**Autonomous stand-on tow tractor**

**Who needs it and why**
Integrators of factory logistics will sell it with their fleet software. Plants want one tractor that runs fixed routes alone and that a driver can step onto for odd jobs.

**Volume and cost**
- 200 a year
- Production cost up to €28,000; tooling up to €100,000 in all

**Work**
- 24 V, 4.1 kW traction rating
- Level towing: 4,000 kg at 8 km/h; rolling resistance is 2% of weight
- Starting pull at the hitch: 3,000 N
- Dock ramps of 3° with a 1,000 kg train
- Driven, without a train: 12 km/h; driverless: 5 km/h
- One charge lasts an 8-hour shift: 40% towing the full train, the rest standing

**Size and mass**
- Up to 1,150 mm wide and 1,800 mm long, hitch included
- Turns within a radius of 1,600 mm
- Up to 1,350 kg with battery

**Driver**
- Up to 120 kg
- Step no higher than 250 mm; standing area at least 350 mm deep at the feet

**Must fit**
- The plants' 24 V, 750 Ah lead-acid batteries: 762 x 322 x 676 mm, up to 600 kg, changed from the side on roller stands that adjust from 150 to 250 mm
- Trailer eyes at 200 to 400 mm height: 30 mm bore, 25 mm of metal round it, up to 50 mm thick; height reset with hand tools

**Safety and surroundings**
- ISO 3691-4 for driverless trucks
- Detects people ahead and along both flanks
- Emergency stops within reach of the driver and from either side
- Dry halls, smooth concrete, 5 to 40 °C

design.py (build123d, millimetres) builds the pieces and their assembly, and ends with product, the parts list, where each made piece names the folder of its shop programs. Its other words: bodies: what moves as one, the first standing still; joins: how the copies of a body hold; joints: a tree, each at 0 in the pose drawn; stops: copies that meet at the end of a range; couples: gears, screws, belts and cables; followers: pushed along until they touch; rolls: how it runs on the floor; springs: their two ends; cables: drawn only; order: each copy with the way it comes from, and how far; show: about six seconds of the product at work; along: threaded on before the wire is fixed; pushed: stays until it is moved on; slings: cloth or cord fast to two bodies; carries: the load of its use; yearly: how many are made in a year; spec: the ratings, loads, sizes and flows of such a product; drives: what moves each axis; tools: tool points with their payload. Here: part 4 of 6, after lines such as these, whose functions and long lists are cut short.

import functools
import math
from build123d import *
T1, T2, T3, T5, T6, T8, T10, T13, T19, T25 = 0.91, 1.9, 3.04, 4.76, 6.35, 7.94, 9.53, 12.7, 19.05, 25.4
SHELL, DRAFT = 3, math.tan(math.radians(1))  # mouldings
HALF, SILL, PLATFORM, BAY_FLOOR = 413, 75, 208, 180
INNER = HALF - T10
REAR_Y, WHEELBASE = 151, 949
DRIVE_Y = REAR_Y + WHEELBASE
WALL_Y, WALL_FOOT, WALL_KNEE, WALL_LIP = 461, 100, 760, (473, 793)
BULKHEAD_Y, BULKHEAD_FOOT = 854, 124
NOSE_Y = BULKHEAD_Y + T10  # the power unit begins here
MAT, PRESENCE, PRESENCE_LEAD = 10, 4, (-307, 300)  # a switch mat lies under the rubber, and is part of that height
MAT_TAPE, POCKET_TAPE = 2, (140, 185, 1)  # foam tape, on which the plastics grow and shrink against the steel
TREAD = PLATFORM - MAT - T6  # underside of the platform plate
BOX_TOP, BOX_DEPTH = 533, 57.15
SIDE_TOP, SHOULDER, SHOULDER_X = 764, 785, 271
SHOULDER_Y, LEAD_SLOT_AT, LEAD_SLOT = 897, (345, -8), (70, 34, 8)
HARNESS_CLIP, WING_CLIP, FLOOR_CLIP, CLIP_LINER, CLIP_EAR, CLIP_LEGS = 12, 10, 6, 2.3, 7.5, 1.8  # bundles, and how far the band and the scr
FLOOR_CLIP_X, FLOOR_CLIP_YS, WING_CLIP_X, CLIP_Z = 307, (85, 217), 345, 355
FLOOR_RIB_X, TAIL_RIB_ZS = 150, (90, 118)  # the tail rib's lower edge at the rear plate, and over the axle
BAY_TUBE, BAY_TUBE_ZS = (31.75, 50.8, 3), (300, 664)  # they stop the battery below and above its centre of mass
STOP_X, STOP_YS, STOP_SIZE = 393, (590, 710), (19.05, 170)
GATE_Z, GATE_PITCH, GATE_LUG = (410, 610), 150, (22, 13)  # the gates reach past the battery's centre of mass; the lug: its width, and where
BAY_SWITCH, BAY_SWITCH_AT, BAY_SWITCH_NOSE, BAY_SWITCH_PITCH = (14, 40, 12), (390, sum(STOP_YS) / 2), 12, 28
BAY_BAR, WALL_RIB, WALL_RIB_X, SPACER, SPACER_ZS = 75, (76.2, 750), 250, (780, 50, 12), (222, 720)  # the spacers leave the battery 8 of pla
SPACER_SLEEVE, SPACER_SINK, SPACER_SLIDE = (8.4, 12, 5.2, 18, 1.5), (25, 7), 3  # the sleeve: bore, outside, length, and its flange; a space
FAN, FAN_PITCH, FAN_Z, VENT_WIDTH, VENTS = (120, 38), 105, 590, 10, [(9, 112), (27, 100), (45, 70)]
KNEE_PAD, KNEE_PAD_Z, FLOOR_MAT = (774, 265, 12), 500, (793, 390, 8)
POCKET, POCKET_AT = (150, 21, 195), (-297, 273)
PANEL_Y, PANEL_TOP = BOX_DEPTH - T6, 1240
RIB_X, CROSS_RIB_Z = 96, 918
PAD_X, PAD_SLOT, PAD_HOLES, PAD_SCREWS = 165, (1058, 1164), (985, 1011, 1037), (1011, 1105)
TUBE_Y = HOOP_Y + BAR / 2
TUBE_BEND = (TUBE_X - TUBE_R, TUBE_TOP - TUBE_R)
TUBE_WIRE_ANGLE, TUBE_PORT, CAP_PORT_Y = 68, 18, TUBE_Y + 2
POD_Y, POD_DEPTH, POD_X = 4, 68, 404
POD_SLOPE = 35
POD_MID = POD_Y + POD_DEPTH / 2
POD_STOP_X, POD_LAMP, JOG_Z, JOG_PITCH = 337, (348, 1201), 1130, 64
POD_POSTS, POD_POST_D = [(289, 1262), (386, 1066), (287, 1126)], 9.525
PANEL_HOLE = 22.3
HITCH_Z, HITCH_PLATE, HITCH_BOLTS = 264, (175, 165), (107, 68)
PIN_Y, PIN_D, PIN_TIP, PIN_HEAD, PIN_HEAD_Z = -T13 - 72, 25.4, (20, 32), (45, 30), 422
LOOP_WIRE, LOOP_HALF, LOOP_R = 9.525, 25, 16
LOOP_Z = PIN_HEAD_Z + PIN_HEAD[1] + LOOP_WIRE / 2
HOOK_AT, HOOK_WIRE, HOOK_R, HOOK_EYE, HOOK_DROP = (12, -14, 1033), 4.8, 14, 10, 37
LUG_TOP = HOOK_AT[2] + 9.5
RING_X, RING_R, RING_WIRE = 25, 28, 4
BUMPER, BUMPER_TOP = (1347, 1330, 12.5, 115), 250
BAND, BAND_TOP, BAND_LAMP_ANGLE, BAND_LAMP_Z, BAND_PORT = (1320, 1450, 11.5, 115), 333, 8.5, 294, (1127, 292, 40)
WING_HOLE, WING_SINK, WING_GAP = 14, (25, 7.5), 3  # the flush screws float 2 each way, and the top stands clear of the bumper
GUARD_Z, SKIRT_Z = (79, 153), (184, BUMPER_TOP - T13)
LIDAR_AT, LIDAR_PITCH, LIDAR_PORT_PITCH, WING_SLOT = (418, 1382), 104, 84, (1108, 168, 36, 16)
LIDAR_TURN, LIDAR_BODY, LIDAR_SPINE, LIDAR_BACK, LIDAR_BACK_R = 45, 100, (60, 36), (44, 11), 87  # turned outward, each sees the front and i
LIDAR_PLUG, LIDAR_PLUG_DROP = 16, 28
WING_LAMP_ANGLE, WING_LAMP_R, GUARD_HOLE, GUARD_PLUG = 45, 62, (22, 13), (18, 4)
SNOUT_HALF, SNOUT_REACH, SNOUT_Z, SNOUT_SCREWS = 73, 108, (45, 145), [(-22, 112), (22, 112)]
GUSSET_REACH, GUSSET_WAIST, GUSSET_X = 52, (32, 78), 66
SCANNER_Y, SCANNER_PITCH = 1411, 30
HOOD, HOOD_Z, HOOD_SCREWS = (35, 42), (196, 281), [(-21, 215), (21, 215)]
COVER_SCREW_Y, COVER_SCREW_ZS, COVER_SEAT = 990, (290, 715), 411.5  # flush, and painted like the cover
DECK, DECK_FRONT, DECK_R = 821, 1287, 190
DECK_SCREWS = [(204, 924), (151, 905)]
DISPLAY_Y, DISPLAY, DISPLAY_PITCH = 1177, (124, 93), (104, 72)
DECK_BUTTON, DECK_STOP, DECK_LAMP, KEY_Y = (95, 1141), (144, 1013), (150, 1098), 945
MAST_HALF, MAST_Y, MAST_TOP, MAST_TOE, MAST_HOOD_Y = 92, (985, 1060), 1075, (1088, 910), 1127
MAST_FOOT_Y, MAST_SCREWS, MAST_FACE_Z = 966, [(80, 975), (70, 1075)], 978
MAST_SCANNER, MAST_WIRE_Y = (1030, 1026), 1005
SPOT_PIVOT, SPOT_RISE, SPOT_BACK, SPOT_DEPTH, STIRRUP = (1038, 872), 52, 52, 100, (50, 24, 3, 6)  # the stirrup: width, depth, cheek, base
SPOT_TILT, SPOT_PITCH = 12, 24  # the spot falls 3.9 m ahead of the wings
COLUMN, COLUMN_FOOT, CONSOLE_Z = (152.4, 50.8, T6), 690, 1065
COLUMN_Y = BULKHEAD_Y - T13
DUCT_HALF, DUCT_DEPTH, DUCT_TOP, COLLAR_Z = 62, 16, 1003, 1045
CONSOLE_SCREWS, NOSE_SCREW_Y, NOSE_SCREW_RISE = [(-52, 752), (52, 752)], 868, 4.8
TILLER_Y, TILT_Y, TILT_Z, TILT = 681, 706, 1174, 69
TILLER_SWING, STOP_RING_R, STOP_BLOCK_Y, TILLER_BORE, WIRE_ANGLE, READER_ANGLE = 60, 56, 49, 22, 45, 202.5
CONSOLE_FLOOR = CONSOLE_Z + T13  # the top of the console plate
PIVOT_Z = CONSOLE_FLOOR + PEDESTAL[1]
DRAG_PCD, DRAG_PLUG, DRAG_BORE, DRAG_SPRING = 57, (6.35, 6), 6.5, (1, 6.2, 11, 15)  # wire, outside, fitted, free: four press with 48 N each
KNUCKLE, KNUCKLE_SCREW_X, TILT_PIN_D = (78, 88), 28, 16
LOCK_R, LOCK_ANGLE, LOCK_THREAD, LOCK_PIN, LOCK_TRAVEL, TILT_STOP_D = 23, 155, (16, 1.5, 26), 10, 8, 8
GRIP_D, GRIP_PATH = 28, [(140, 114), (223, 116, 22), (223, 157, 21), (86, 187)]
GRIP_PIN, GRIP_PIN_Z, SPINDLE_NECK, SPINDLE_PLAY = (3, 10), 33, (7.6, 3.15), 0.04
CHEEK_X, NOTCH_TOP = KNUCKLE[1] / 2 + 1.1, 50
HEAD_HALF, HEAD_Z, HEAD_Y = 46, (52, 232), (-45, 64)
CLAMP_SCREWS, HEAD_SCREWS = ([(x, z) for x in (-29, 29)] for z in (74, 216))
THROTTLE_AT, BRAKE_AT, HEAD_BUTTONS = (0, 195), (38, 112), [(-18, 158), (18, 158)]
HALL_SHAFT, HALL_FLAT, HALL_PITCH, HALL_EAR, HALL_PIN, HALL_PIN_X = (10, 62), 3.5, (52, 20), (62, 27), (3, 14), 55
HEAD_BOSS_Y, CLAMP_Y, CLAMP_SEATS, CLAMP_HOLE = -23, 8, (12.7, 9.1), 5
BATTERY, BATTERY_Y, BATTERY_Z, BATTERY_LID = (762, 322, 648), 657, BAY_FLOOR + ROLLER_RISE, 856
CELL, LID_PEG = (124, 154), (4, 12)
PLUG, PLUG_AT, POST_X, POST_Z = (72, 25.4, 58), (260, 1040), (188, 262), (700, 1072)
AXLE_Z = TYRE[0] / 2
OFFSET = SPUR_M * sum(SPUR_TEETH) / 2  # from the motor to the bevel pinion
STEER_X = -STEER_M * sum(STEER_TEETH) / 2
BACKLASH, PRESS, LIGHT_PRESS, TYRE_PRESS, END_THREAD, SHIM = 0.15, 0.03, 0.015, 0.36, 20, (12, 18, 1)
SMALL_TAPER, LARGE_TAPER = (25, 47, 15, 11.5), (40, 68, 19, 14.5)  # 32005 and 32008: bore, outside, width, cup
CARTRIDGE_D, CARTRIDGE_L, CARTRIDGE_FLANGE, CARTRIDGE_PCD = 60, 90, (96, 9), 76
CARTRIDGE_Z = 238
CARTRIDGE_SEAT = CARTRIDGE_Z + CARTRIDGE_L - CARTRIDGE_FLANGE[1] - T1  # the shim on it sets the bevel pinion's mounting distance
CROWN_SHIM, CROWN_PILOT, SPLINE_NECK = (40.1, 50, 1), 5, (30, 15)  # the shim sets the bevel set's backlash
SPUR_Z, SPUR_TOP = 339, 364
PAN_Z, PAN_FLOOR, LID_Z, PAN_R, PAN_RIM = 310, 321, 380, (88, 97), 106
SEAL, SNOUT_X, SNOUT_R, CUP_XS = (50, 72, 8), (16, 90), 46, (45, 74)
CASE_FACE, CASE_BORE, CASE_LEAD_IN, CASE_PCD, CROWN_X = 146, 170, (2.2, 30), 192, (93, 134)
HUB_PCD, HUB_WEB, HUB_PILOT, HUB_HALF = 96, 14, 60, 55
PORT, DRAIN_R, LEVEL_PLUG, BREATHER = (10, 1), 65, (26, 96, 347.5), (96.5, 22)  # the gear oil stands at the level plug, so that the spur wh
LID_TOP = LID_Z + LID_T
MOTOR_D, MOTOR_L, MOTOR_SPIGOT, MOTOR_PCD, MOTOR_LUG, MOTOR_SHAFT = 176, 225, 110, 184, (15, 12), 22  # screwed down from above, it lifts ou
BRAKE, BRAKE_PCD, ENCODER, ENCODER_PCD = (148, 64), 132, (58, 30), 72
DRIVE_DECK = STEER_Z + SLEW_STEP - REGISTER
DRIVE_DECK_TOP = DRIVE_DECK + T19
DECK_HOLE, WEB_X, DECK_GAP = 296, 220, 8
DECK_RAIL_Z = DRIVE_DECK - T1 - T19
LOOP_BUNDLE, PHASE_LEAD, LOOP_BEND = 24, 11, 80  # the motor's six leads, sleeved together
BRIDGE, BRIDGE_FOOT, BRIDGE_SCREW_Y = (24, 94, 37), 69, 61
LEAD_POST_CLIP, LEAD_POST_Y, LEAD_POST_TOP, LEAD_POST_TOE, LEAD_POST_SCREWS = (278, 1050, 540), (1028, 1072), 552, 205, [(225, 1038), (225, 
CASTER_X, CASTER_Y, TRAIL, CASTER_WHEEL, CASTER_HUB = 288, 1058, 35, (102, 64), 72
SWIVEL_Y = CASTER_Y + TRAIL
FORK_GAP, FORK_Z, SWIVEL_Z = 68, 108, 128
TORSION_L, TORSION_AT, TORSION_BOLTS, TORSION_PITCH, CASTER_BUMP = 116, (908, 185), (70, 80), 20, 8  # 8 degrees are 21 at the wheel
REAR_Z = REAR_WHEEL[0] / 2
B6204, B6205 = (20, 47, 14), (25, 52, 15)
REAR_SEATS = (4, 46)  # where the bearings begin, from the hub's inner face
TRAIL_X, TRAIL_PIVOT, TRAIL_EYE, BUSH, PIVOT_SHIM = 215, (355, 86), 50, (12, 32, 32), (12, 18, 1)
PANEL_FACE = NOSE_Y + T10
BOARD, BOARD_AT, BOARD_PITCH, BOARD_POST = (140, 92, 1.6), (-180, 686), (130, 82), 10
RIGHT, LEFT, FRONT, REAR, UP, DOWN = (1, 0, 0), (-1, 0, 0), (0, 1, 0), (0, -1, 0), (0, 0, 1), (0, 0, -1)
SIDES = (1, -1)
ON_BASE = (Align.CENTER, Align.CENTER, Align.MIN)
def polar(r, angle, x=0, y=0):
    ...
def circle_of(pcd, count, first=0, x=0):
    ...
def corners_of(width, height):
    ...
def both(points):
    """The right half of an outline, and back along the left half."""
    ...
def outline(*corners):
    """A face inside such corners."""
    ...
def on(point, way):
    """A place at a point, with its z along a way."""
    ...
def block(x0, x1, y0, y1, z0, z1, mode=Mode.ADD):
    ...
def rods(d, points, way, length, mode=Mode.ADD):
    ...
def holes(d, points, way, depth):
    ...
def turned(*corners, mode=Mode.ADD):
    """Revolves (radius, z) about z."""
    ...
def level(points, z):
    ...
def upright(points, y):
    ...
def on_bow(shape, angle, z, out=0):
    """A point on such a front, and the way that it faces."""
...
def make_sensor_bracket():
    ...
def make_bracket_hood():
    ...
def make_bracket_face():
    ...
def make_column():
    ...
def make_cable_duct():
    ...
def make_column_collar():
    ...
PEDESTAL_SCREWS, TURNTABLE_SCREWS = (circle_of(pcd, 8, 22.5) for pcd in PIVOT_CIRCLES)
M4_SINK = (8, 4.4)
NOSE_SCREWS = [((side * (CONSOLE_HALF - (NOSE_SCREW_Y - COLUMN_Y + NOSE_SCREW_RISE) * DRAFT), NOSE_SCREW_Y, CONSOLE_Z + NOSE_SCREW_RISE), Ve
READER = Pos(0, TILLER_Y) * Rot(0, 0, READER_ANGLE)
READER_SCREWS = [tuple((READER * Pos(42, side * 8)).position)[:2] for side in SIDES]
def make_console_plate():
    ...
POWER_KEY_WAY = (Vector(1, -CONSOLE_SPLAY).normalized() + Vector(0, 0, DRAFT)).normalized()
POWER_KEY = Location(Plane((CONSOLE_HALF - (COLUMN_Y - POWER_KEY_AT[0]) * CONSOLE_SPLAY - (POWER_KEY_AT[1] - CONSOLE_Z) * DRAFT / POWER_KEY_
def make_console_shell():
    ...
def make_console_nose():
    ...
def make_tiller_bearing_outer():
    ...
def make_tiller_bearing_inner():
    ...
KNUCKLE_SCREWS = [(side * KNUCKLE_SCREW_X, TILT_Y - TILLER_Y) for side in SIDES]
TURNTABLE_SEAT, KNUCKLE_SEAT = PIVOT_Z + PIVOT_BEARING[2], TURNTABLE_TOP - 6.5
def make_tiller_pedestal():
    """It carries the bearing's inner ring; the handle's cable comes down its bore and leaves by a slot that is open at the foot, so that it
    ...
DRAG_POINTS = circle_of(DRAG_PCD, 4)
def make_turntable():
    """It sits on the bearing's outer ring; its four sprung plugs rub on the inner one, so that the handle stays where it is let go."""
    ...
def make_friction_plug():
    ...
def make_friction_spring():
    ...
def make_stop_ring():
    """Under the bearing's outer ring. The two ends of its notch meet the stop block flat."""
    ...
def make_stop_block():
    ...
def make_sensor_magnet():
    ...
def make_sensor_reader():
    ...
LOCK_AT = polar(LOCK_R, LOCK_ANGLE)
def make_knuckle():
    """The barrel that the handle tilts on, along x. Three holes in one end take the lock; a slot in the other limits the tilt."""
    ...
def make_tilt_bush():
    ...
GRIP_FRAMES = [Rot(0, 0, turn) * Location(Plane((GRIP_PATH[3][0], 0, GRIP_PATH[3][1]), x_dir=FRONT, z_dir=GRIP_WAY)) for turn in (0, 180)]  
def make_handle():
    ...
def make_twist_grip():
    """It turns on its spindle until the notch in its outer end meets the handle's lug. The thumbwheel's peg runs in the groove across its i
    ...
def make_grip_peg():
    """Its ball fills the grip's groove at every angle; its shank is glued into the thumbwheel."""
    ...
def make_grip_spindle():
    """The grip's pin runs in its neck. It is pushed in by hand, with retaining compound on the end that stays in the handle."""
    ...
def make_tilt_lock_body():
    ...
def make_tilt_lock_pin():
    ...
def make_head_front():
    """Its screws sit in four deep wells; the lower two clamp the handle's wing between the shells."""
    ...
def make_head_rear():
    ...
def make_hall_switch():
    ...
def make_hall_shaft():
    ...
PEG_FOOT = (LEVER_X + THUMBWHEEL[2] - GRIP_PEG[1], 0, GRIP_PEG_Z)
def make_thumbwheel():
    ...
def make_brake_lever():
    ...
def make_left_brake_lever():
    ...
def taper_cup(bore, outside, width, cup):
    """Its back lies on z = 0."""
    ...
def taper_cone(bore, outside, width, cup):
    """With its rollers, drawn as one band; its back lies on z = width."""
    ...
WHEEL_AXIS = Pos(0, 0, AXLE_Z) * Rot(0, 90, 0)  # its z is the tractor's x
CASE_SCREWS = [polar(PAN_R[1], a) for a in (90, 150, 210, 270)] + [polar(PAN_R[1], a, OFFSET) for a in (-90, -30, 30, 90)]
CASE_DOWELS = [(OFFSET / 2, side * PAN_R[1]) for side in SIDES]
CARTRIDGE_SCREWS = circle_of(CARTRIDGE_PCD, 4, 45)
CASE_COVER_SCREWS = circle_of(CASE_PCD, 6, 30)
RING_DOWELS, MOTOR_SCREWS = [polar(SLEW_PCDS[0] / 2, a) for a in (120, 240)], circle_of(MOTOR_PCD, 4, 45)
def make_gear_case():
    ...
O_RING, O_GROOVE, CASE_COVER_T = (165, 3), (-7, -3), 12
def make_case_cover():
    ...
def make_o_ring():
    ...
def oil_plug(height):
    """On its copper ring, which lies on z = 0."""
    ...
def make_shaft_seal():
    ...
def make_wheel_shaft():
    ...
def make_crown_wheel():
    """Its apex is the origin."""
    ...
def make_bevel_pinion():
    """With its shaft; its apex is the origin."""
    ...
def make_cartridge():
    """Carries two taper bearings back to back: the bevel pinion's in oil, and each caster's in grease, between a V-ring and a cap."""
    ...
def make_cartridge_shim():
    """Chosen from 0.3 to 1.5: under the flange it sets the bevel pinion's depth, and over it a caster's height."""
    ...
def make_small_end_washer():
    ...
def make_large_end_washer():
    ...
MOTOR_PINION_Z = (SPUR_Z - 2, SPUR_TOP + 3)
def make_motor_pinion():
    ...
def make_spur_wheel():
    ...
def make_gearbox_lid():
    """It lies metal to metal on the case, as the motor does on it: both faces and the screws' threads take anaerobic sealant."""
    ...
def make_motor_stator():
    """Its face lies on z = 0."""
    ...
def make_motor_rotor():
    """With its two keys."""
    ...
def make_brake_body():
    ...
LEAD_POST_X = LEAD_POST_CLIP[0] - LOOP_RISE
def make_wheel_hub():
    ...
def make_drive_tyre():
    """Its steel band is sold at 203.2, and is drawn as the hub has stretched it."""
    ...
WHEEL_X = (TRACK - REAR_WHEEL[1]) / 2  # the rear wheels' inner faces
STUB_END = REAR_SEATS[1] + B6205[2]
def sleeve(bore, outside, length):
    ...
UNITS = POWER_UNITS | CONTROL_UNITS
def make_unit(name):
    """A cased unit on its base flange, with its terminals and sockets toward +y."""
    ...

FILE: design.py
def p_clip(d):
    """Band and liner in one. The bundle runs along y, and the screw stands toward +x."""
    r, ear = d / 2 + CLIP_LINER, d / 2 + CLIP_EAR
    with BuildPart() as clip:
        with BuildSketch():
            add(outline((0, -6), (ear + 6, -6, 4.8), (ear + 6, 6, 4.8), (0, 6)))
            with Locations((ear, 0)):
                Circle(2.65, mode=Mode.SUBTRACT)
        extrude(amount=CLIP_LEGS)
        rods(2 * r - 0.1, [(0, -6, r)], FRONT, 12)
        holes(d, [(0, -6, r)], FRONT, 12)
    return clip.part


def make_fan():
    """It draws air in under the bumper and past the motor, and blows it out through the bulkhead."""
    side, depth = FAN
    with BuildPart() as fan:
        with BuildSketch():
            RectangleRounded(side, side, 6)
            Circle(side / 2 - 3, mode=Mode.SUBTRACT)
            with GridLocations(FAN_PITCH, FAN_PITCH, 2, 2):
                Circle(2.25, mode=Mode.SUBTRACT)
        extrude(amount=depth)
        Cylinder(24, depth - 3, align=ON_BASE)
        with PolarLocations(0, 2, 45, 180):
            Box(side - 4, 5, 4, align=ON_BASE)
        with PolarLocations(38, 7):
            with Locations((0, 0, depth / 2 + 1)):
                Box(32, 28, 1.5, rotation=(40, 0, 0))
    return fan.part


def make_horn():
    with BuildPart() as horn:
        turned((0, -11), (4, -11), (4, 0), (14, 0), (20, 14), (40, 16), (40, 26, 4), (24, 28), (24, 32, 2), (0, 32))
    return horn.part


LIDAR_HOLES = circle_of(LIDAR_PITCH * math.sqrt(2), 4, 45 + LIDAR_TURN)
LIDAR_WINDOW = (96, 72, SKIRT_Z[0] - GUARD_Z[1])


def make_lidar():
    """Upside down in its bracket, whose plate lies on z = 0. It looks along +y; spine, plug and the bracket's back stand in its blind 85 degrees."""
    half, eye = LIDAR_BODY / 2, SKIRT_Z[0] - SKIRT_Z[1]
    with BuildPart() as lidar:
        with BuildSketch():
            RectangleRounded(LIDAR_PITCH + 16, LIDAR_PITCH + 16, 12, rotation=LIDAR_TURN)
            with Locations((0, -LIDAR_BACK_R)):
                Rectangle(LIDAR_BACK[0] - 6, LIDAR_BACK_R, align=(Align.CENTER, Align.MIN))
        extrude(amount=-8)
        with BuildSketch(Plane.XY.offset(T13)):
            with Locations((0, -LIDAR_BACK_R)):
                RectangleRounded(*LIDAR_BACK, 2.5)
        extrude(amount=GUARD_Z[1] - BUMPER_TOP)
        with BuildSketch():
            RectangleRounded(LIDAR_BODY, LIDAR_BODY, 24)
        extrude(amount=eye)
        block(-LIDAR_SPINE[0] / 2, LIDAR_SPINE[0] / 2, -half + 2, -LIDAR_SPINE[1], eye, eye - LIDAR_WINDOW[2])
        rods(LIDAR_PLUG, [(0, -half, -LIDAR_PLUG_DROP)], REAR, LIDAR_PLUG)  # an angle plug, which swivels to either side
        holes(5, level(LIDAR_HOLES, 0), DOWN, 8)
    return lidar.part


def make_lidar_window():
    """It hangs from z = 0, and ends at the spine."""
    large, small, height = LIDAR_WINDOW
    with BuildPart() as window:
        turned((0, 0), (large / 2, 0), (small / 2, -height, 3), (0, -height))
        block(-large / 2, large / 2, -large, -LIDAR_SPINE[1], 0, -height, Mode.SUBTRACT)
    return window.part


def optics(large, small, height):
    with BuildPart() as window:
        turned((0, 0), (large / 2, 0), (small / 2, height, 3), (0, height))
    return window.part


SCANNER = (60, 45, 41)  # side, body, window


def make_scanner():
    with BuildPart() as scanner:
        with BuildSketch():
            RectangleRounded(SCANNER[0], SCANNER[0], 14)
        extrude(amount=SCANNER[1])
        holes(4, [(side * SCANNER_PITCH / 2, 0, 0) for side in SIDES], UP, 10)
    return scanner.part


def make_wing_lamp():
    with BuildPart() as lamp:
        Box(22, 50, 46, align=ON_BASE)
        fillet(lamp.edges().filter_by(Axis.Z), 4)
        with Locations(on((11, 0, 31), RIGHT)):
            add(lens(20, 5))
        holes(4, [(0, side * 16, 0) for side in SIDES], UP, 10)
    return lamp.part


SPOT_LUG, SPOT_FACE = STIRRUP[0] / 2 - STIRRUP[2], SPOT_DEPTH - SPOT_BACK
SPOT_EYES = [(side * 31, SPOT_FACE - 6, SPOT_RISE) for side in SIDES]


def make_spot_lamp():
    """About its pivot, along x; it shines along +y."""
    with BuildPart() as lamp:
        for y, a, b in ((0, 48, 26), (45, 68, 38), (80, 75, 42), (SPOT_DEPTH, 75, 42)):
            with BuildSketch(Plane.XZ.offset(SPOT_BACK - y)):
                with Locations((0, SPOT_RISE)):
                    Ellipse(a, b)
        loft()
        with BuildSketch(Plane.YZ):
            add(outline(*both([(10, -10, 9), (10, SPOT_RISE)])))
        extrude(amount=SPOT_LUG, both=True)
        holes(52, SPOT_EYES, FRONT, 6)
        for side in SIDES:
            holes(8, [(side * SPOT_LUG, 0, 0)], (-side, 0, 0), 16)
    return lamp.part


def make_spot_stirrup():
    """About the lamp's pivot. Two screws draw its cheeks onto the lamp's lug, and keep the aim."""
    (width, depth, _, base), foot = STIRRUP, DECK + T3 - SPOT_PIVOT[1]
    with BuildPart() as stirrup:
        with BuildSketch(Plane.YZ):
            add(outline(*both([(depth / 2, foot), (depth / 2, 11, 11)])))
        extrude(amount=width / 2, both=True)
        block(-SPOT_LUG, SPOT_LUG, -depth, depth, foot + base, depth, Mode.SUBTRACT)
        holes(8.4, [(-width / 2, 0, 0)], RIGHT, width)
        holes(6, [(x, 0, foot) for x, _ in STIRRUP_SCREWS], UP, base)
    return stirrup.part


def make_display():
    with BuildPart() as display:
        with BuildSketch():
            RectangleRounded(DISPLAY[0], DISPLAY[1], 6)
        extrude(amount=9)
        chamfer(display.faces().sort_by(Axis.Z)[-1].edges(), 2)
        block(-48, 48, -28, 28, 8, 9, Mode.SUBTRACT)
        holes(4, level(corners_of(*DISPLAY_PITCH), 0), UP, 7)
        rods(20, [(0, 0, 0)], DOWN, 20)
    return display.part


def make_display_glass():
    with BuildPart() as glass:
        Box(96, 56, 1, align=ON_BASE)
    return glass.part


def panel_body(bezel, height, depth):
    """A fitting for a 22.3 hole (IEC 60947-5-1), with its M22 barrel behind z = 0."""
    with BuildPart() as body:
        turned((0, -depth), (11, -depth, -1), (11, 0), (bezel / 2, 0), (bezel / 2, height, -1), (0, height))
    return body.part


def make_stop_body():
    with BuildPart() as body:
        add(panel_body(29, 13, 42))
        holes(18.1, [(0, 0, 13)], DOWN, 9)
    return body.part


def make_stop_head():
    with BuildPart() as head:
        turned((0, 9), (9, 9), (9, 18), (13.5, 18), (14, 27), (17, 29), (17, 34, 2), (0, 34))
    return head.part


def lens(d, height):
    with BuildPart(mode=Mode.PRIVATE) as dome:
        turned((0, 0), (d / 2, 0), (d / 2, height, height - 1), (0, height))
    return dome.part


def make_lamp_body():
    with BuildPart() as body:
        add(panel_body(38, 4, LAMP_DEPTH))
        turned((0, 1), (13.5, 1), (13.5, 2.5), (13, 2.5), (13, 4), (0, 4), mode=Mode.SUBTRACT)
    return body.part


def make_lamp_lens():
    """Its rim lies under the bezel's lip."""
    with BuildPart() as dome:
        turned((0, 1), (13.5, 1), (13.5, 2.5), (13, 2.5), (13, 12, 7), (0, 12))
    return dome.part


def make_key_blade():
    with BuildPart() as key:
        Cylinder(9, 2, align=ON_BASE)
        with BuildSketch(Plane.YZ):
            add(outline(*both([(4, 2), (4, 10), (12, 12, 4), (12, 30, 7)])))
        extrude(amount=1, both=True)
    return key.part


def make_panel_nut():
    with BuildPart() as nut:
        Cylinder(14.5, 5, align=ON_BASE)
        holes(22, [(0, 0, 0)], UP, 5)
        holes(3, level(circle_of(30, 6), 0), UP, 5)
    return nut.part


def make_jog_switch():
    """Two hold-to-run buttons for walking the tractor forward or back. It bears on the inside of the pod with x = 0."""
    with BuildPart() as switch:
        block(-26, 0, -14, 14, -JOG_PITCH / 2 - 6, JOG_PITCH / 2 + 6)
        block(0, T2, -12, 12, -24, 24)
        for side in SIDES:
            block(0, T2 + 1.5, -9, 9, side * 3, side * 21)
        holes(4, [(0, 0, side * JOG_PITCH / 2) for side in SIDES], LEFT, 9)
    return switch.part


# ---- Standard fasteners: the bearing face lies on z = 0 and the shank points down

def socket(across, top, depth):
    with BuildSketch(Plane.XY.offset(top), mode=Mode.PRIVATE) as hexagon:
        RegularPolygon(across / 2, 6, major_radius=False)
    extrude(hexagon.sketch, amount=-depth, mode=Mode.SUBTRACT)


def shank(d, length):
    return (0, -length), (d / 2, -length, -0.1 * d if d < 6 else -0.6)


@functools.cache
def cap_screw(d, length):
    head, key = {3: (5.5, 2.5), 4: (7, 3), 5: (8.5, 4), 6: (10, 5), 8: (13, 6), 10: (16, 8), 12: (18, 10), 20: (30, 17)}[d]
    with BuildPart() as screw:
        turned(*shank(d, length), (d / 2, 0), (head / 2, 0), (head / 2, d, -0.1 * d), (0, d))
        socket(key, d, 0.55 * d)
    return screw.part


@functools.cache
def button_screw(d, length):
    head, key = {4: (7.6, 2.5), 5: (9.5, 3), 6: (10.5, 4), 8: (14, 5), 10: (17.5, 6)}[d]
    with BuildPart() as screw:
        turned(*shank(d, length), (d / 2, 0), (head / 2, 0), (head / 2, 0.1 * d), (0.42 * head, 0.38 * d, 0.5 * d), (0.2 * head, 0.55 * d), (0, 0.55 * d))
        socket(key, 0.55 * d, 0.33 * d)
    return screw.part


@functools.cache
def countersunk_screw(d, length):
    with BuildPart() as screw:
        turned(*shank(d, length), (d / 2, -0.62 * d), (1.12 * d, 0), (0, 0))
        socket({5: 3, 6: 4, 8: 5, 10: 6, 12: 8}[d], 0, 0.4 * d)
    return screw.part


def hexagon(d, height):
    with BuildSketch(mode=Mode.PRIVATE) as plan:
        RegularPolygon({8: 13, 10: 16, 12: 18}[d] / 2, 6, major_radius=False)
    extrude(plan.sketch, amount=height)


@functools.cache
def hex_screw(d, length):
    with BuildPart() as screw:
        turned(*shank(d, length), (d / 2, 0), (0, 0))
        hexagon(d, {8: 5.3, 10: 6.4, 12: 7.5}[d])
    return screw.part


@functools.cache
def tapping_screw(d, length):
    with BuildPart() as screw:
        turned((0, -length), (0.1 * d, -length), (d / 2, 0.8 * d - length), (d / 2, 0), (0.95 * d, 0), (0.95 * d, 0.48 * d), (0.62 * d, 0.83 * d), (0, 0.83 * d))
        for turn in (0, 90):
            with Locations(Location((0, 0, 0.83 * d), (0, 0, turn))):
                Box(d, 0.25 * d, 0.8 * d, mode=Mode.SUBTRACT)
    return screw.part


def set_screw(d, length):
    with BuildPart() as screw:
        turned(*shank(d, length), (d / 2, 0), (0, 0))
        socket(d / 2, 0, 0.39 * d)
    return screw.part


def lock_nut(d):
    with BuildPart() as body:
        hexagon(d, 0.84 * d)
        turned((0, 0), (0.75 * d, 0), (0.75 * d, 1.14 * d, 0.11 * d), (0, 1.14 * d))
        holes(d, [(0, 0, 0)], UP, 1.14 * d)
    return body.part


def dowel(d, length):
    with BuildPart() as pin:
        turned((0, 0), (d / 2, 0, -0.1 * d), (d / 2, length, -0.1 * d), (0, length))
    return pin.part


# ---- Places

def copies(piece, places):
    return [place * piece for place in places]


def at(points, way, *frames):
    """Places at points, facing one way, in each of the frames."""
    return [frame * on(p, way) for frame in frames or [Pos()] for p in points]


def facing(places, out=0):
    return [on(Vector(p) + Vector(way) * out, way) for p, way in places]


def then(places, *steps):
    return [place * step for place in places for step in steps]


def abreast(x, y=0, z=0):
    return [Pos(side * x, y, z) for side in SIDES]


def swung(y=0, z=0):
    """The right copy, and the left one turned about z."""
    return [Location((0, y, z), (0, 0, turn)) for turn in (0, 180)]


def flipped(z):
    """The right copy, and the left one turned over."""
    return [Location((0, 0, z), (0, turn, 0)) for turn in (0, 180)]


def outward(x, y, z):
    return [((side * x, y, z), (side, 0, 0)) for side in SIDES]


def lift(z):
    return Pos(0, 0, z)


def under(z):
    return on((0, 0, z), DOWN)


DRIVE, TILLER, HANDLE = Pos(0, DRIVE_Y), Pos(0, TILLER_Y), Pos(0, TILT_Y, TILT_Z)
WHEEL, PINION, STEER = DRIVE * WHEEL_AXIS, DRIVE * Pos(OFFSET, 0), DRIVE * Pos(STEER_X, 0) * Rot(0, 0, 180)
MOTOR_TOP = LID_TOP + MOTOR_L
CASTERS, TORSIONS = abreast(CASTER_X, SWIVEL_Y), abreast(CASTER_X, *TORSION_AT)
CASTER_AXLES = then(abreast(CASTER_X, CASTER_Y, CASTER_WHEEL[0] / 2), Rot(0, 90, 0))
CARTRIDGES = [PINION * lift(CARTRIDGE_Z), *then(CASTERS, lift(SWIVEL_Z))]
SMALL_TAPERS = then(CARTRIDGES, under(SMALL_TAPER[2]), lift(CARTRIDGE_L - SMALL_TAPER[2]))
LARGE_TAPERS = [WHEEL * under(CUP_XS[0]), WHEEL * lift(CUP_XS[1])]
CASTER_BEARINGS = then(CASTER_AXLES, lift(CASTER_WHEEL[1] / 2 - B6204[2]), under(B6204[2] - CASTER_WHEEL[1] / 2))
STUBS = facing(outward(WHEEL_X, REAR_Y, REAR_Z))
REAR_BEARINGS = then(STUBS, *map(lift, REAR_SEATS))
SHAFT_ENDS = [PINION * lift(SPUR_TOP), DRIVE * under(MOTOR_PINION_Z[0]), *then(CARTRIDGES[1:], lift(CARTRIDGE_L)), *then(STUBS, lift(STUB_END))]
SHAFT_SCREWS = then([*SHAFT_ENDS, WHEEL * lift(CROWN_X[1])], lift(T5))
SHIMS = then([SHAFT_ENDS[0], *SHAFT_ENDS[2:4], WHEEL * lift(CROWN_X[1])], lift(-SHIM[2]))  # chosen to set the taper bearings' preload
AXLE_SCREWS = then(CASTER_AXLES, lift(FORK_GAP / 2 + T6), under(-FORK_GAP / 2 - T6))
SWIVEL_SCREWS = at(level(CARTRIDGE_SCREWS, CARTRIDGE_L - CARTRIDGE_FLANGE[1]), DOWN, *CARTRIDGES[1:])
HUB_SCREWS = at(level(circle_of(HUB_PCD, 6), -HUB_WEB), DOWN, WHEEL)
WEDGE, WEDGE_WASHERS = 2.5, {8: (8.7, 13.5), 10: (10.7, 16.6), 12: (13, 19.5)}  # DIN 25201
PLAIN_WASHERS = {10: (10.5, 20, 2), 12: (13, 24, 2.5)}  # ISO 7089
BULKHEAD_CLIPS = [Location(Plane((x, NOSE_Y, CLIP_Z), x_dir=(side, 0, 0), z_dir=FRONT)) for x, _, side in WALL_CLIPS]
HARNESS_CLIPS, WING_CLIPS = BULKHEAD_CLIPS[:2], BULKHEAD_CLIPS[2:]
FLOOR_CLIPS = [Location(Plane((side * FLOOR_CLIP_X, y, TREAD), x_dir=(-side, 0, 0), z_dir=DOWN)) for side in SIDES for y in FLOOR_CLIP_YS]
BRAKE_TOP = MOTOR_TOP + BRAKE[1]
LOOP_CLIPS = [DRIVE * lift(BRAKE_TOP + BRIDGE[2]) * Rot(0, 0, 90), Location(Plane((LEAD_POST_X, *LEAD_POST_CLIP[1:]), x_dir=DOWN, z_dir=RIGHT))]
CLIP_SCREWS = [place * Pos(d / 2 + CLIP_EAR, 0, CLIP_LEGS) for places, d in ((FLOOR_CLIPS, FLOOR_CLIP), (HARNESS_CLIPS, HARNESS_CLIP), (WING_CLIPS, WING_CLIP), (LOOP_CLIPS, LOOP_BUNDLE)) for place in places]
DRIVE_DECK_SCREWS = at(level(mirrored(*DECK_BOLTS), DRIVE_DECK_TOP), UP)
WING_SCREWS = facing(wing_screws(1) + wing_screws(-1), T13 - WING_SINK[1])
LIDARS = [Location((side * LIDAR_AT[0], LIDAR_AT[1], SKIRT_Z[1]), (0, 0, -side * LIDAR_TURN)) for side in SIDES]
GUARD_PLUGS = then(flipped(sum(GUARD_Z) / 2), on(GUARD_PLUG_AT, GUARD_FACING))
SPOT_AT = Pos(0, *SPOT_PIVOT) * Rot(-SPOT_TILT, 0, 0)
LUG_X = BUSH[2] / 2 + PIVOT_SHIM[2] + T10 / 2  # the shims are chosen to fill the welded and coated forks
WING_TABS = [Location(Plane((*p[:2], 0), x_dir=Vector(UP).cross(Vector(way)), z_dir=way)) for side in SIDES for p, way in wing_screws(side)[::2]]
WING_FLOOR_TOP = 85
WING_LAMPS = [Location((side * WING_LAMP.position.X, WING_LAMP.position.Y, WING_FLOOR_TOP), (0, 0, 90 - side * (85 - WING_LAMP_ANGLE))) for side in SIDES]
SCANNERS = [Location(Plane(p, x_dir=FRONT, z_dir=way)) for p, way in outward(MAST_HALF, *MAST_SCANNER)] + [Location((0, SCANNER_Y, SNOUT_Z[1] - T5), (180, 0, 0))]
SCANNER_SCREWS = [(side * SCANNER_PITCH / 2, 0, 0) for side in SIDES]
POD_UP = polar(1, 90 - POD_SLOPE)
POD_STOPS = [((side * POD_STOP[0], POD_MID, POD_STOP[1]), (side * POD_UP[0], 0, POD_UP[1])) for side in SIDES]
TUBE_PORTS = [((side * x, TUBE_Y, z), (side * u, 0, w)) for side in SIDES for (x, z), (u, w) in [(polar(POD_FLOOR_R, TUBE_WIRE_ANGLE, *TUBE_BEND), polar(1, TUBE_WIRE_ANGLE))]]
STOPS = POD_STOPS + [(p, UP) for p in level(mirrored(DECK_STOP), DECK)]
POD_LAMPS, DECK_LAMPS = at(upright(mirrored(POD_LAMP), POD_Y), REAR), at(level(mirrored(DECK_LAMP), DECK), UP)
BAND_LAMPS = facing([on_bow(BAND, side * BAND_LAMP_ANGLE, BAND_LAMP_Z) for side in SIDES])
LAMPS = POD_LAMPS + DECK_LAMPS + BAND_LAMPS
BUTTONS = at(level(mirrored(DECK_BUTTON), DECK), UP) + at(upright(HEAD_BUTTONS, HEAD_Y[1]), FRONT, HANDLE)
KEY_SWITCH = Pos(0, KEY_Y, DECK)
LAMP_DEPTH, BUTTON_DEPTH, STOP_DEPTH, STOP_STROKE, LEGEND = 16, 22, 42, 5, 1
PANEL_NUTS = [place * under(-wall) for places, wall in ((facing(POD_STOPS), T2), (POD_LAMPS, T3), (BAND_LAMPS, T5), (BUTTONS[2:], SHELL), (facing(STOPS[2:]) + DECK_LAMPS + BUTTONS[:2] + [KEY_SWITCH], T6),
                                                       ([POWER_KEY], SHELL * POWER_KEY_WAY.X)) for place in places]
HALLS = [HANDLE * Pos(0, *p) for p in (THROTTLE_AT, BRAKE_AT)]
LOCK = HANDLE * on((CHEEK_X, *LOCK_AT), RIGHT)
GRIPS, DRAGS = then([HANDLE], *GRIP_FRAMES), at(level(DRAG_POINTS, TURNTABLE_SEAT), UP, TILLER)
ANGLE_SENSOR = DRIVE * SENSOR_PLACE * lift(DRIVE_DECK_TOP)
SPACER_Y = WALL_Y + T6 + T13

SPACER_SLEEVES = at([(side * WALL_RIB_X, SPACER_Y, z) for z in SPACER_ZS for side in SIDES], FRONT)
BATTERY_AT, PLUG_PLACE = Pos(0, BATTERY_Y, BATTERY_Z), Pos(PLUG_AT[0], BULKHEAD_Y - T10, PLUG_AT[1])
CELLS = [Pos((k - 2.5) * (CELL[0] + 1), side * (CELL[1] + 1) / 2, 6) for side in SIDES for k in range(6)]
BOARD_Y = PANEL_FACE + BOARD_POST
HITCH_WASHER, PAD_WASHER, COVER_WASHER = (20.2, 30.6, 4.5), (8.4, 16, 1.6), (5.5, 22, 4.8)
PAD_POINTS = [(side * PAD_X, PANEL_Y, z) for side in SIDES for z in PAD_SCREWS]
HITCH_POINTS = [(x, -T13, HITCH_Z + z) for x, z in corners_of(*HITCH_BOLTS)]
KEEPER_AT = (-LOOP_HALF - LOOP_R - 2.6, PIN_Y, LOOP_Z + LOOP_R)


def unit(name):
    return Pos(UNITS[name][3], PANEL_FACE, UNITS[name][4]) * make_unit(name)


if __name__ == "__main__":
    assembly = Compound(children=[
        *copies(make_side_plate(), abreast(HALF - T10 / 2)),  # Side plate
        Pos() * make_rear_plate(),  # Rear plate-1
        lift(TREAD) * make_kick_panel(),  # Kick panel-1
        lift(BOX_TOP - T13) * make_box_cap(),  # Box cap-1
        Pos(0, BOX_DEPTH, TREAD) * make_platform(),  # Platform-1
        *copies(make_tail_rib(), abreast(FLOOR_RIB_X)),  # Tail rib
        Pos(0, MAT_Y, PLATFORM - MAT) * make_mat_tape(),  # Mat tape-1
        Pos(0, MAT_Y, PLATFORM - MAT + MAT_TAPE) * make_presence_mat(),  # Presence mat-1
        Pos(0, MAT_Y, PLATFORM - MAT + MAT_TAPE + PRESENCE) * make_floor_mat(),  # Floor mat-1
        Pos(0, WALL_Y) * make_battery_wall(),  # Battery wall-1
        Pos(0, WALL_Y, KNEE_PAD_Z + KNEE_PAD[1] / 2) * make_knee_pad(),  # Knee pad-1
        Pos(POCKET_AT[0], WALL_Y, POCKET_AT[1] + POCKET[2] / 2) * make_pocket_tape(),  # Pocket tape-1
        Pos(POCKET_AT[0], WALL_Y - POCKET_TAPE[2], POCKET_AT[1]) * make_manual_pocket(),  # Manual pocket-1
        lift(BAY_FLOOR) * make_battery_floor(),  # Battery floor-1
        *copies(make_floor_rib(), abreast(FLOOR_RIB_X)),  # Floor rib
        Pos(0, WALL_Y + T6, BAY_FLOOR) * make_bay_bar(),  # Bay bar-1
        *copies(make_roller_rail(), [Pos(0, y) for y in RAIL_YS]),  # Roller rail
        *copies(make_battery_roller(), at([(x, BATTERY_Y, ROLLER_Z) for x in ROLLER_XS], FRONT)),  # Battery roller
        *copies(make_wall_rib(), abreast(WALL_RIB_X, WALL_Y + T6)),  # Wall rib
        *copies(make_battery_spacer(), [Pos(0, SPACER_Y, z) for z in SPACER_ZS]),  # Battery spacer
        *copies(make_spacer_sleeve(), SPACER_SLEEVES),  # Spacer sleeve
        *copies(button_screw(8, 16), then(SPACER_SLEEVES, lift(SPACER_SLEEVE[2] + SPACER_SLEEVE[4]))),  # Spacer screw
        *copies(make_bay_tube(), [Location((20 - INNER, BULKHEAD_Y - BAY_TUBE[0] / 2, z), (0, 90, 0)) for z in BAY_TUBE_ZS]),  # Bay tube
        *copies(make_battery_stop(), abreast(STOP_X, sum(STOP_YS) / 2, BAY_FLOOR)),  # Battery stop
        *copies(cap_screw(8, 30), at([(side * STOP_X, y, BAY_FLOOR + T19) for side in SIDES for y in STOP_YS], UP)),  # Battery stop screw
        *copies(make_gate_lug(), [Location((side * (INNER - T13 / 2), y, sum(GATE_Z) / 2), (turn, 0, 0)) for side in SIDES for y, turn in ((WALL_Y + T6, 0), (BULKHEAD_Y, 180))]),  # Gate lug
        *copies(make_battery_gate(), abreast(INNER + T13 / 2)),  # Battery gate
        *copies(cap_screw(8, 25), facing([((side * (INNER + T13), *p), (side, 0, 0)) for side in SIDES for p in GATE_SCREWS])),  # Gate screw
        *copies(make_battery_switch(), abreast(*BAY_SWITCH_AT, RAIL_TOP)),  # Battery switch
        *copies(cap_screw(4, 20), at(level(BAY_SWITCH_SCREWS, RAIL_TOP - BAY_SWITCH[2]), DOWN)),  # Battery switch screw
        Pos(0, BULKHEAD_Y) * make_bulkhead(),  # Bulkhead-1
        swung(SHOULDER_Y)[0] * make_right_shoulder(),  # Right shoulder-1
        swung(SHOULDER_Y)[1] * make_left_shoulder(),  # Left shoulder-1
        Pos(-(HALF + SHOULDER_X) / 2, SHOULDER_Y, SHOULDER) * make_tray_mat(),  # Tray mat-1
        *copies(make_deck_shelf(), flipped(DECK - T6 - T13 / 2)),  # Deck shelf
        *copies(make_cover_tab(), abreast(INNER - T6 / 2, COVER_SCREW_Y, COVER_SCREW_ZS[1])),  # Cover tab
        Pos(0, BULKHEAD_Y) * make_connector_post(),  # Connector post-1
        *copies(make_deck_web(), abreast(WEB_X + T13 / 2)),  # Deck web
        *copies(make_caster_stop(), swung(BUMP_Y - T13 / 2)),  # Caster stop
        *copies(make_deck_rail(), flipped(DECK_RAIL_Z + T19 / 2)),  # Deck rail
        *copies(make_deck_shim(), [Pos(x, y, DRIVE_DECK - T1) for x, y in mirrored(*DECK_BOLTS)]),  # Deck shim
        DRIVE * lift(DRIVE_DECK) * make_drive_deck(),  # Drive deck-1
        *copies(sleeve(*PLAIN_WASHERS[12]), DRIVE_DECK_SCREWS),  # Drive deck washer
        *copies(cap_screw(12, 40), then(DRIVE_DECK_SCREWS, lift(PLAIN_WASHERS[12][2]))),  # Drive deck screw
        Pos() * make_bumper(),  # Bumper-1
        lift(BUMPER_TOP - T6) * make_bumper_ledge(),  # Bumper ledge-1
        Pos() * make_lamp_band(),  # Lamp band-1
        Pos() * make_floor_brush(),  # Floor brush-1
        *copies(button_screw(6, 20), facing(BRUSH_SCREWS)),  # Brush screw

        Pos(0, TUBE_Y) * make_hoop(),  # Hoop-1
        Pos(0, PANEL_Y) * make_backrest_panel(),  # Backrest panel-1
        *copies(make_upright_rib(), abreast(RIB_X, 0, BOX_TOP)),  # Upright rib
        lift(CROSS_RIB_Z) * make_cross_rib(),  # Cross rib-1
        lift(LUG_TOP) * make_chain_lug(),  # Chain lug-1
        *copies(make_side_tube(), swung(TUBE_Y)),  # Side tube
        Pos(0, BOX_DEPTH) * make_pad_board(),  # Pad board-1
        Pos(0, BOX_DEPTH + T10) * make_back_pad(),  # Back pad-1
        *copies(sleeve(*PAD_WASHER), at(PAD_POINTS, REAR)),  # Pad washer
        *copies(hex_screw(8, 16), then(at(PAD_POINTS, REAR), lift(PAD_WASHER[2]))),  # Pad screw

        *copies(make_pod_back(), swung(POD_Y + T3 / 2)),  # Pod back
        *copies(make_pod_rim(), swung(POD_MID)),  # Pod rim
        *copies(make_pod_floor(), swung(POD_MID)),  # Pod floor
        *copies(make_pod_post(), at(upright(mirrored(*POD_POSTS), POD_Y + T3), FRONT)),  # Pod post
        *copies(make_pod_lid(), swung(POD_Y + POD_DEPTH - T3 / 2)),  # Pod lid
        *copies(button_screw(4, 10), at(upright(mirrored(*POD_POSTS), POD_Y + POD_DEPTH), FRONT)),  # Pod lid screw
        *copies(make_jog_switch(), then(swung(POD_MID, JOG_Z), Pos(POD_X - T2, 0))),  # Jog switch
        *copies(button_screw(4, 8), at([(POD_X, 0, side * JOG_PITCH / 2) for side in SIDES], RIGHT, *swung(POD_MID, JOG_Z))),  # Jog screw
        *copies(sleeve(PANEL_HOLE, 40, LEGEND), facing(STOPS)),  # Stop legend
        *copies(make_stop_body(), facing(STOPS, LEGEND)),  # Stop body
        *copies(make_stop_head(), facing(STOPS, LEGEND)),  # Stop head
        *copies(make_lamp_body(), LAMPS),  # Lamp body
        *copies(make_lamp_lens(), LAMPS),  # Lamp lens
        *copies(panel_body(29, 6, BUTTON_DEPTH), BUTTONS),  # Push button
        KEY_SWITCH * panel_body(29, 12, STOP_DEPTH),  # Key switch-1
        KEY_SWITCH * lift(12) * make_key_blade(),  # Key blade-1
        POWER_KEY * panel_body(29, 6, STOP_DEPTH),  # Power key switch-1
        POWER_KEY * lift(6) * make_key_blade(),  # Power key-1
        *copies(make_panel_nut(), PANEL_NUTS),  # Panel nut

        lift(HITCH_Z) * make_hitch_plate(),  # Hitch plate-1
        Pos(0, -T13, HITCH_Z) * make_coupler(),  # Coupler-1
        Pos(0, T13, HITCH_Z) * make_nut_plate(),  # Nut plate-1
        *copies(sleeve(*HITCH_WASHER), at(HITCH_POINTS, REAR)),  # Hitch washer
        *copies(cap_screw(20, 50), then(at(HITCH_POINTS, REAR), lift(HITCH_WASHER[2]))),  # Hitch screw
        Pos(0, PIN_Y, PIN_SEAT) * make_hitch_pin(),  # Hitch pin-1
        Pos(0, PIN_Y, PIN_HEAD_Z) * make_pin_head(),  # Pin head-1
        Pos(0, PIN_Y, LOOP_Z) * make_pin_loop(),  # Pin loop-1
        on((RING_X, PIN_Y, RING_Z), RIGHT) * make_split_ring(),  # Split ring-1
        Pos(*KEEPER_AT) * make_pin_keeper(),  # Pin keeper-1
        Pos(*HOOK_AT) * make_s_hook(),  # S hook-1
        Location(Plane(CHAIN_FROM, x_dir=Vector(FRONT).cross(CHAIN_FROM - CHAIN_TO), z_dir=CHAIN_FROM - CHAIN_TO)) * make_chain(),  # Chain-1

        *copies(make_wing_top(), flipped(BUMPER_TOP - T13 / 2)),  # Wing top
        *copies(make_wing_skirt(), flipped(sum(SKIRT_Z) / 2)),  # Wing skirt
        *copies(make_wing_guard(), flipped(sum(GUARD_Z) / 2)),  # Wing guard
        *copies(make_wing_floor(), flipped(WING_FLOOR_TOP - T5 / 2)),  # Wing floor
        *copies(make_wing_tab(), WING_TABS),  # Wing tab
        *copies(sleeve(*PLAIN_WASHERS[10]), WING_SCREWS),  # Wing washer
        *copies(button_screw(10, 20), then(WING_SCREWS, lift(PLAIN_WASHERS[10][2]))),  # Wing screw
        *copies(make_guard_plug(), GUARD_PLUGS),  # Guard plug
        *copies(make_lidar(), LIDARS),  # Safety lidar
        *copies(make_lidar_window(), then(LIDARS, lift(SKIRT_Z[0] - SKIRT_Z[1]))),  # Lidar window
        *copies(button_screw(5, 20), at(level(corners_of(LIDAR_PITCH, LIDAR_PITCH), BUMPER_TOP), UP, *abreast(*LIDAR_AT))),  # Lidar screw
        *copies(make_wing_lamp(), WING_LAMPS),  # Wing lamp
        *copies(button_screw(4, 12), at([(0, side * 16, -T5) for side in SIDES], DOWN, *WING_LAMPS)),  # Wing lamp screw
        Pos(0, BUMPER[0]) * make_nose_bracket(),  # Nose bracket-1
        *copies(make_nose_gusset(), abreast(GUSSET_X, BUMPER[0])),  # Nose gusset
        *copies(cap_screw(8, 16), at(upright(SNOUT_SCREWS, BUMPER[0] + T5), FRONT)),  # Nose screw
        Pos(0, BUMPER[0]) * make_cable_hood(),  # Cable hood-1
        *copies(cap_screw(5, 12), at(upright(HOOD_SCREWS, BUMPER[0] + SHELL), FRONT)),  # Hood screw
        *copies(make_scanner(), SCANNERS),  # Scanner
        *copies(optics(56, 46, SCANNER[2]), then(SCANNERS, lift(SCANNER[1]))),  # Scanner window
        *copies(button_screw(4, 12), at(SCANNER_SCREWS, DOWN, *then(SCANNERS[:2], lift(-T3)), SCANNERS[2] * lift(-T5))),  # Scanner screw

        Pos() * make_service_cover(),  # Service cover-1
        *copies(sleeve(*COVER_WASHER), facing(COVER_SCREWS, INNER - COVER_SEAT)),  # Cover washer
        *copies(countersunk_screw(5, 16), facing(COVER_SCREWS)),  # Cover screw
        lift(DECK) * make_top_deck(),  # Top deck-1
        *copies(button_screw(8, 20), at(level(mirrored(*DECK_SCREWS), DECK), UP)),  # Deck screw
        Pos(0, DISPLAY_Y, DECK) * make_display(),  # Display-1
        Pos(0, DISPLAY_Y, DECK + 8) * make_display_glass(),  # Display glass-1
        *copies(button_screw(4, 12), at(level(DISPLAY_SCREWS, DECK - T6), DOWN)),  # Display screw
        lift(DECK) * make_bracket_foot(),  # Bracket foot-1
        Pos() * make_sensor_bracket(),  # Sensor bracket-1
        lift(MAST_TOP) * make_bracket_hood(),  # Bracket hood-1
        Pos(0, MAST_Y[1], MAST_FACE_Z) * make_bracket_face(),  # Bracket face-1
        *copies(button_screw(6, 10), at(level(mirrored(*MAST_SCREWS), DECK + T3), UP)),  # Bracket screw
        Pos(0, *SPOT_PIVOT) * make_spot_stirrup(),  # Spot stirrup-1
        SPOT_AT * make_spot_lamp(),  # Spot lamp-1
        *copies(lens(52, 7), at(SPOT_EYES, FRONT, SPOT_AT)),  # Spot lens
        *copies(hex_screw(8, 16), facing(outward(STIRRUP[0] / 2, *SPOT_PIVOT))),  # Spot pivot screw
        *copies(button_screw(6, 16), at(level(STIRRUP_SCREWS, DECK - T6), DOWN)),  # Spot lamp screw

        Pos(0, COLUMN_Y + COLUMN[1] / 2, COLUMN_FOOT) * make_column(),  # Column-1
        Pos(0, COLUMN_Y + COLUMN[1], DECK - T6) * make_cable_duct(),  # Cable duct-1
        Pos(0, COLUMN_Y, COLLAR_Z) * make_column_collar(),  # Column collar-1
        lift(CONSOLE_Z) * make_console_plate(),  # Console plate-1
        Pos() * make_console_shell(),  # Console shell-1
        *copies(tapping_screw(4.8, 25), at(level(CONSOLE_SCREWS, CONSOLE_Z), DOWN)),  # Console screw
        Pos() * make_console_nose(),  # Console nose-1
        *copies(button_screw(4, 10), facing(NOSE_SCREWS)),  # Console nose screw
        TILLER * Pos(0, STOP_BLOCK_Y + T19 / 2, CONSOLE_FLOOR) * make_stop_block(),  # Stop block-1
        TILLER * lift(CONSOLE_FLOOR) * make_tiller_pedestal(),  # Tiller pedestal-1
        *copies(cap_screw(4, 45), at(level(PEDESTAL_SCREWS, CONSOLE_Z + M4_SINK[1]), DOWN, TILLER)),  # Pedestal screw
        TILLER * lift(PIVOT_Z) * make_tiller_bearing_outer(),  # Tiller bearing outer-1
        TILLER * lift(PIVOT_Z) * make_tiller_bearing_inner(),  # Tiller bearing inner-1
        TILLER * lift(PIVOT_Z) * make_stop_ring(),  # Stop ring-1
        *copies(cap_screw(4, 30), at(level(TURNTABLE_SCREWS, PIVOT_Z - T8), DOWN, TILLER)),  # Turntable screw
        TILLER * make_turntable(),  # Turntable-1
        *copies(make_friction_plug(), DRAGS),  # Friction plug
        *copies(make_friction_spring(), then(DRAGS, lift(DRAG_PLUG[1]))),  # Friction spring
        TILLER * lift(PIVOT_Z - T8) * make_sensor_magnet(),  # Sensor magnet-1
        READER * lift(CONSOLE_FLOOR) * make_sensor_reader(),  # Sensor reader-1
        *copies(cap_screw(3, 10), at(level(READER_SCREWS, CONSOLE_FLOOR + 4), UP)),  # Reader screw
        HANDLE * make_knuckle(),  # Knuckle-1
        *copies(cap_screw(8, 20), at(level(KNUCKLE_SCREWS, KNUCKLE_SEAT), DOWN, TILLER)),  # Knuckle screw
        *copies(make_tilt_bush(), facing(outward(KNUCKLE[1] / 2, TILT_Y, TILT_Z))),  # Tilt bush
        HANDLE * make_handle(),  # Handle-1
        HANDLE * on((-70, 0, 0), RIGHT) * dowel(TILT_PIN_D, 140),  # Tilt pin-1
        HANDLE * on((6 - KNUCKLE[1] / 2, *LOCK_AT), LEFT) * dowel(TILT_STOP_D, 24),  # Tilt stop pin-1
        LOCK * make_tilt_lock_body(),  # Tilt lock body-1
        LOCK * make_tilt_lock_pin(),  # Tilt lock pin-1
        HANDLE * make_head_front(),  # Head front-1
        HANDLE * make_head_rear(),  # Head rear-1
        *copies(tapping_screw(4.2, 16), at(upright(HEAD_SCREWS, HEAD_BOSS_Y + SHELL), FRONT, HANDLE)),  # Head screw
        *copies(tapping_screw(4.2, 32), at(upright(CLAMP_SCREWS, CLAMP_Y + SHELL), FRONT, HANDLE)),  # Head clamp screw
        *copies(make_hall_switch(), HALLS),  # Hall switch
        *copies(make_hall_shaft(), HALLS),  # Hall shaft
        *copies(tapping_screw(2.9, 9.5), at(upright(corners_of(*HALL_PITCH), 10.5), REAR, *HALLS)),  # Hall screw
        *copies(make_thumbwheel(), then(HALLS[:1], *swung())),  # Thumbwheel
        *copies(make_grip_peg(), at([PEG_FOOT], RIGHT, *then(HALLS[:1], *swung()))),  # Grip peg
        *copies(make_twist_grip(), GRIPS),  # Twist grip
        *copies(make_grip_spindle(), GRIPS),  # Grip spindle
        *copies(sleeve(GRIP_PIN[0] - 1.2, GRIP_PIN[0] + 2 * PRESS, GRIP_PIN[1]), at([(0, GRIP_D / 2 - GRIP_PIN[1], GRIP_PIN_Z)], FRONT, *GRIPS)),  # Grip pin
        HALLS[1] * make_brake_lever(),  # Brake lever-1
        HALLS[1] * swung()[1] * make_left_brake_lever(),  # Left brake lever-1
        *copies(sleeve(HALL_PIN[0] - 1.2, HALL_PIN[0] + 2 * PRESS, HALL_PIN[1]), at([(side * HALL_PIN_X, -HALL_PIN[1] / 2, 0) for side in SIDES], FRONT, *HALLS)),  # Spring pin

        DRIVE * make_gear_case(),  # Gear case-1
        WHEEL * lift(CASE_FACE) * make_case_cover(),  # Case cover-1
        WHEEL * lift(CASE_FACE + sum(O_GROOVE) / 2) * make_o_ring(),  # Cover O-ring-1
        *copies(cap_screw(8, 25), at(level(CASE_COVER_SCREWS, CASE_FACE + CASE_COVER_T), UP, WHEEL)),  # Case cover screw

        WHEEL * Pos(DRAIN_R, 0, CASE_FACE + CASE_COVER_T) * oil_plug(3),  # Drain plug-1
        DRIVE * on(LEVEL_PLUG, FRONT) * oil_plug(3),  # Level plug-1
        DRIVE * Pos(*polar(*BREATHER), LID_TOP) * oil_plug(14),  # Breather-1
        WHEEL * lift(SNOUT_X[0]) * make_shaft_seal(),  # Shaft seal-1
        *copies(taper_cup(*LARGE_TAPER), LARGE_TAPERS),  # Large cup
        *copies(taper_cone(*LARGE_TAPER), LARGE_TAPERS),  # Large cone
        WHEEL * make_wheel_shaft(),  # Wheel shaft-1
        WHEEL * lift(CROWN_X[0]) * sleeve(*CROWN_SHIM),  # Crown shim-1
        WHEEL * lift(OFFSET) * make_crown_wheel(),  # Crown wheel-1
        WHEEL * lift(CROWN_X[1]) * make_large_end_washer(),  # Large end washer-1
        WHEEL * make_wheel_hub(),  # Wheel hub-1
        WHEEL * make_drive_tyre(),  # Drive tyre-1
        *copies(sleeve(*WEDGE_WASHERS[12], WEDGE), HUB_SCREWS),  # Hub washer
        *copies(hex_screw(12, 30), then(HUB_SCREWS, lift(WEDGE))),  # Hub screw
        *copies(make_cartridge(), CARTRIDGES),  # Cartridge
        *copies(make_cartridge_shim(), [PINION * lift(CARTRIDGE_SEAT), *then(CARTRIDGES[1:], lift(CARTRIDGE_L))]),  # Cartridge shim
        *copies(taper_cup(*SMALL_TAPER), SMALL_TAPERS),  # Small cup
        *copies(taper_cone(*SMALL_TAPER), SMALL_TAPERS),  # Small cone
        *copies(cap_screw(8, 20), at(level(CARTRIDGE_SCREWS, CARTRIDGE_L), UP, CARTRIDGES[0])),  # Cartridge screw
        PINION * lift(AXLE_Z) * make_bevel_pinion(),  # Bevel pinion-1
        PINION * lift(SPUR_Z) * make_spur_wheel(),  # Spur wheel-1
        DRIVE * lift(MOTOR_PINION_Z[0]) * make_motor_pinion(),  # Motor pinion-1
        *copies(make_small_end_washer(), SHAFT_ENDS),  # Small end washer
        *copies(sleeve(*SHIM), SHIMS),  # Preload shim
        *copies(sleeve(*WEDGE_WASHERS[10], WEDGE), SHAFT_SCREWS + AXLE_SCREWS),  # Lock washer
        *copies(hex_screw(10, 20), then(SHAFT_SCREWS, lift(WEDGE))),  # End screw
        *copies(dowel(8, 24), at(level(CASE_DOWELS, LID_Z - 11), UP, DRIVE)),  # Case dowel
        DRIVE * lift(LID_Z) * make_gearbox_lid(),  # Gearbox lid-1
        *copies(cap_screw(8, 25), at(level(CASE_SCREWS, LID_TOP - 9), UP, DRIVE)),  # Lid screw
        DRIVE * lift(LID_TOP) * make_motor_stator(),  # Motor stator-1
        DRIVE * lift(LID_TOP) * make_motor_rotor(),  # Motor rotor-1
        *copies(cap_screw(8, 25), at(level(MOTOR_SCREWS, LID_TOP + MOTOR_LUG[1]), UP, DRIVE)),  # Motor screw
        DRIVE * lift(MOTOR_TOP) * make_brake_body(),  # Brake body-1
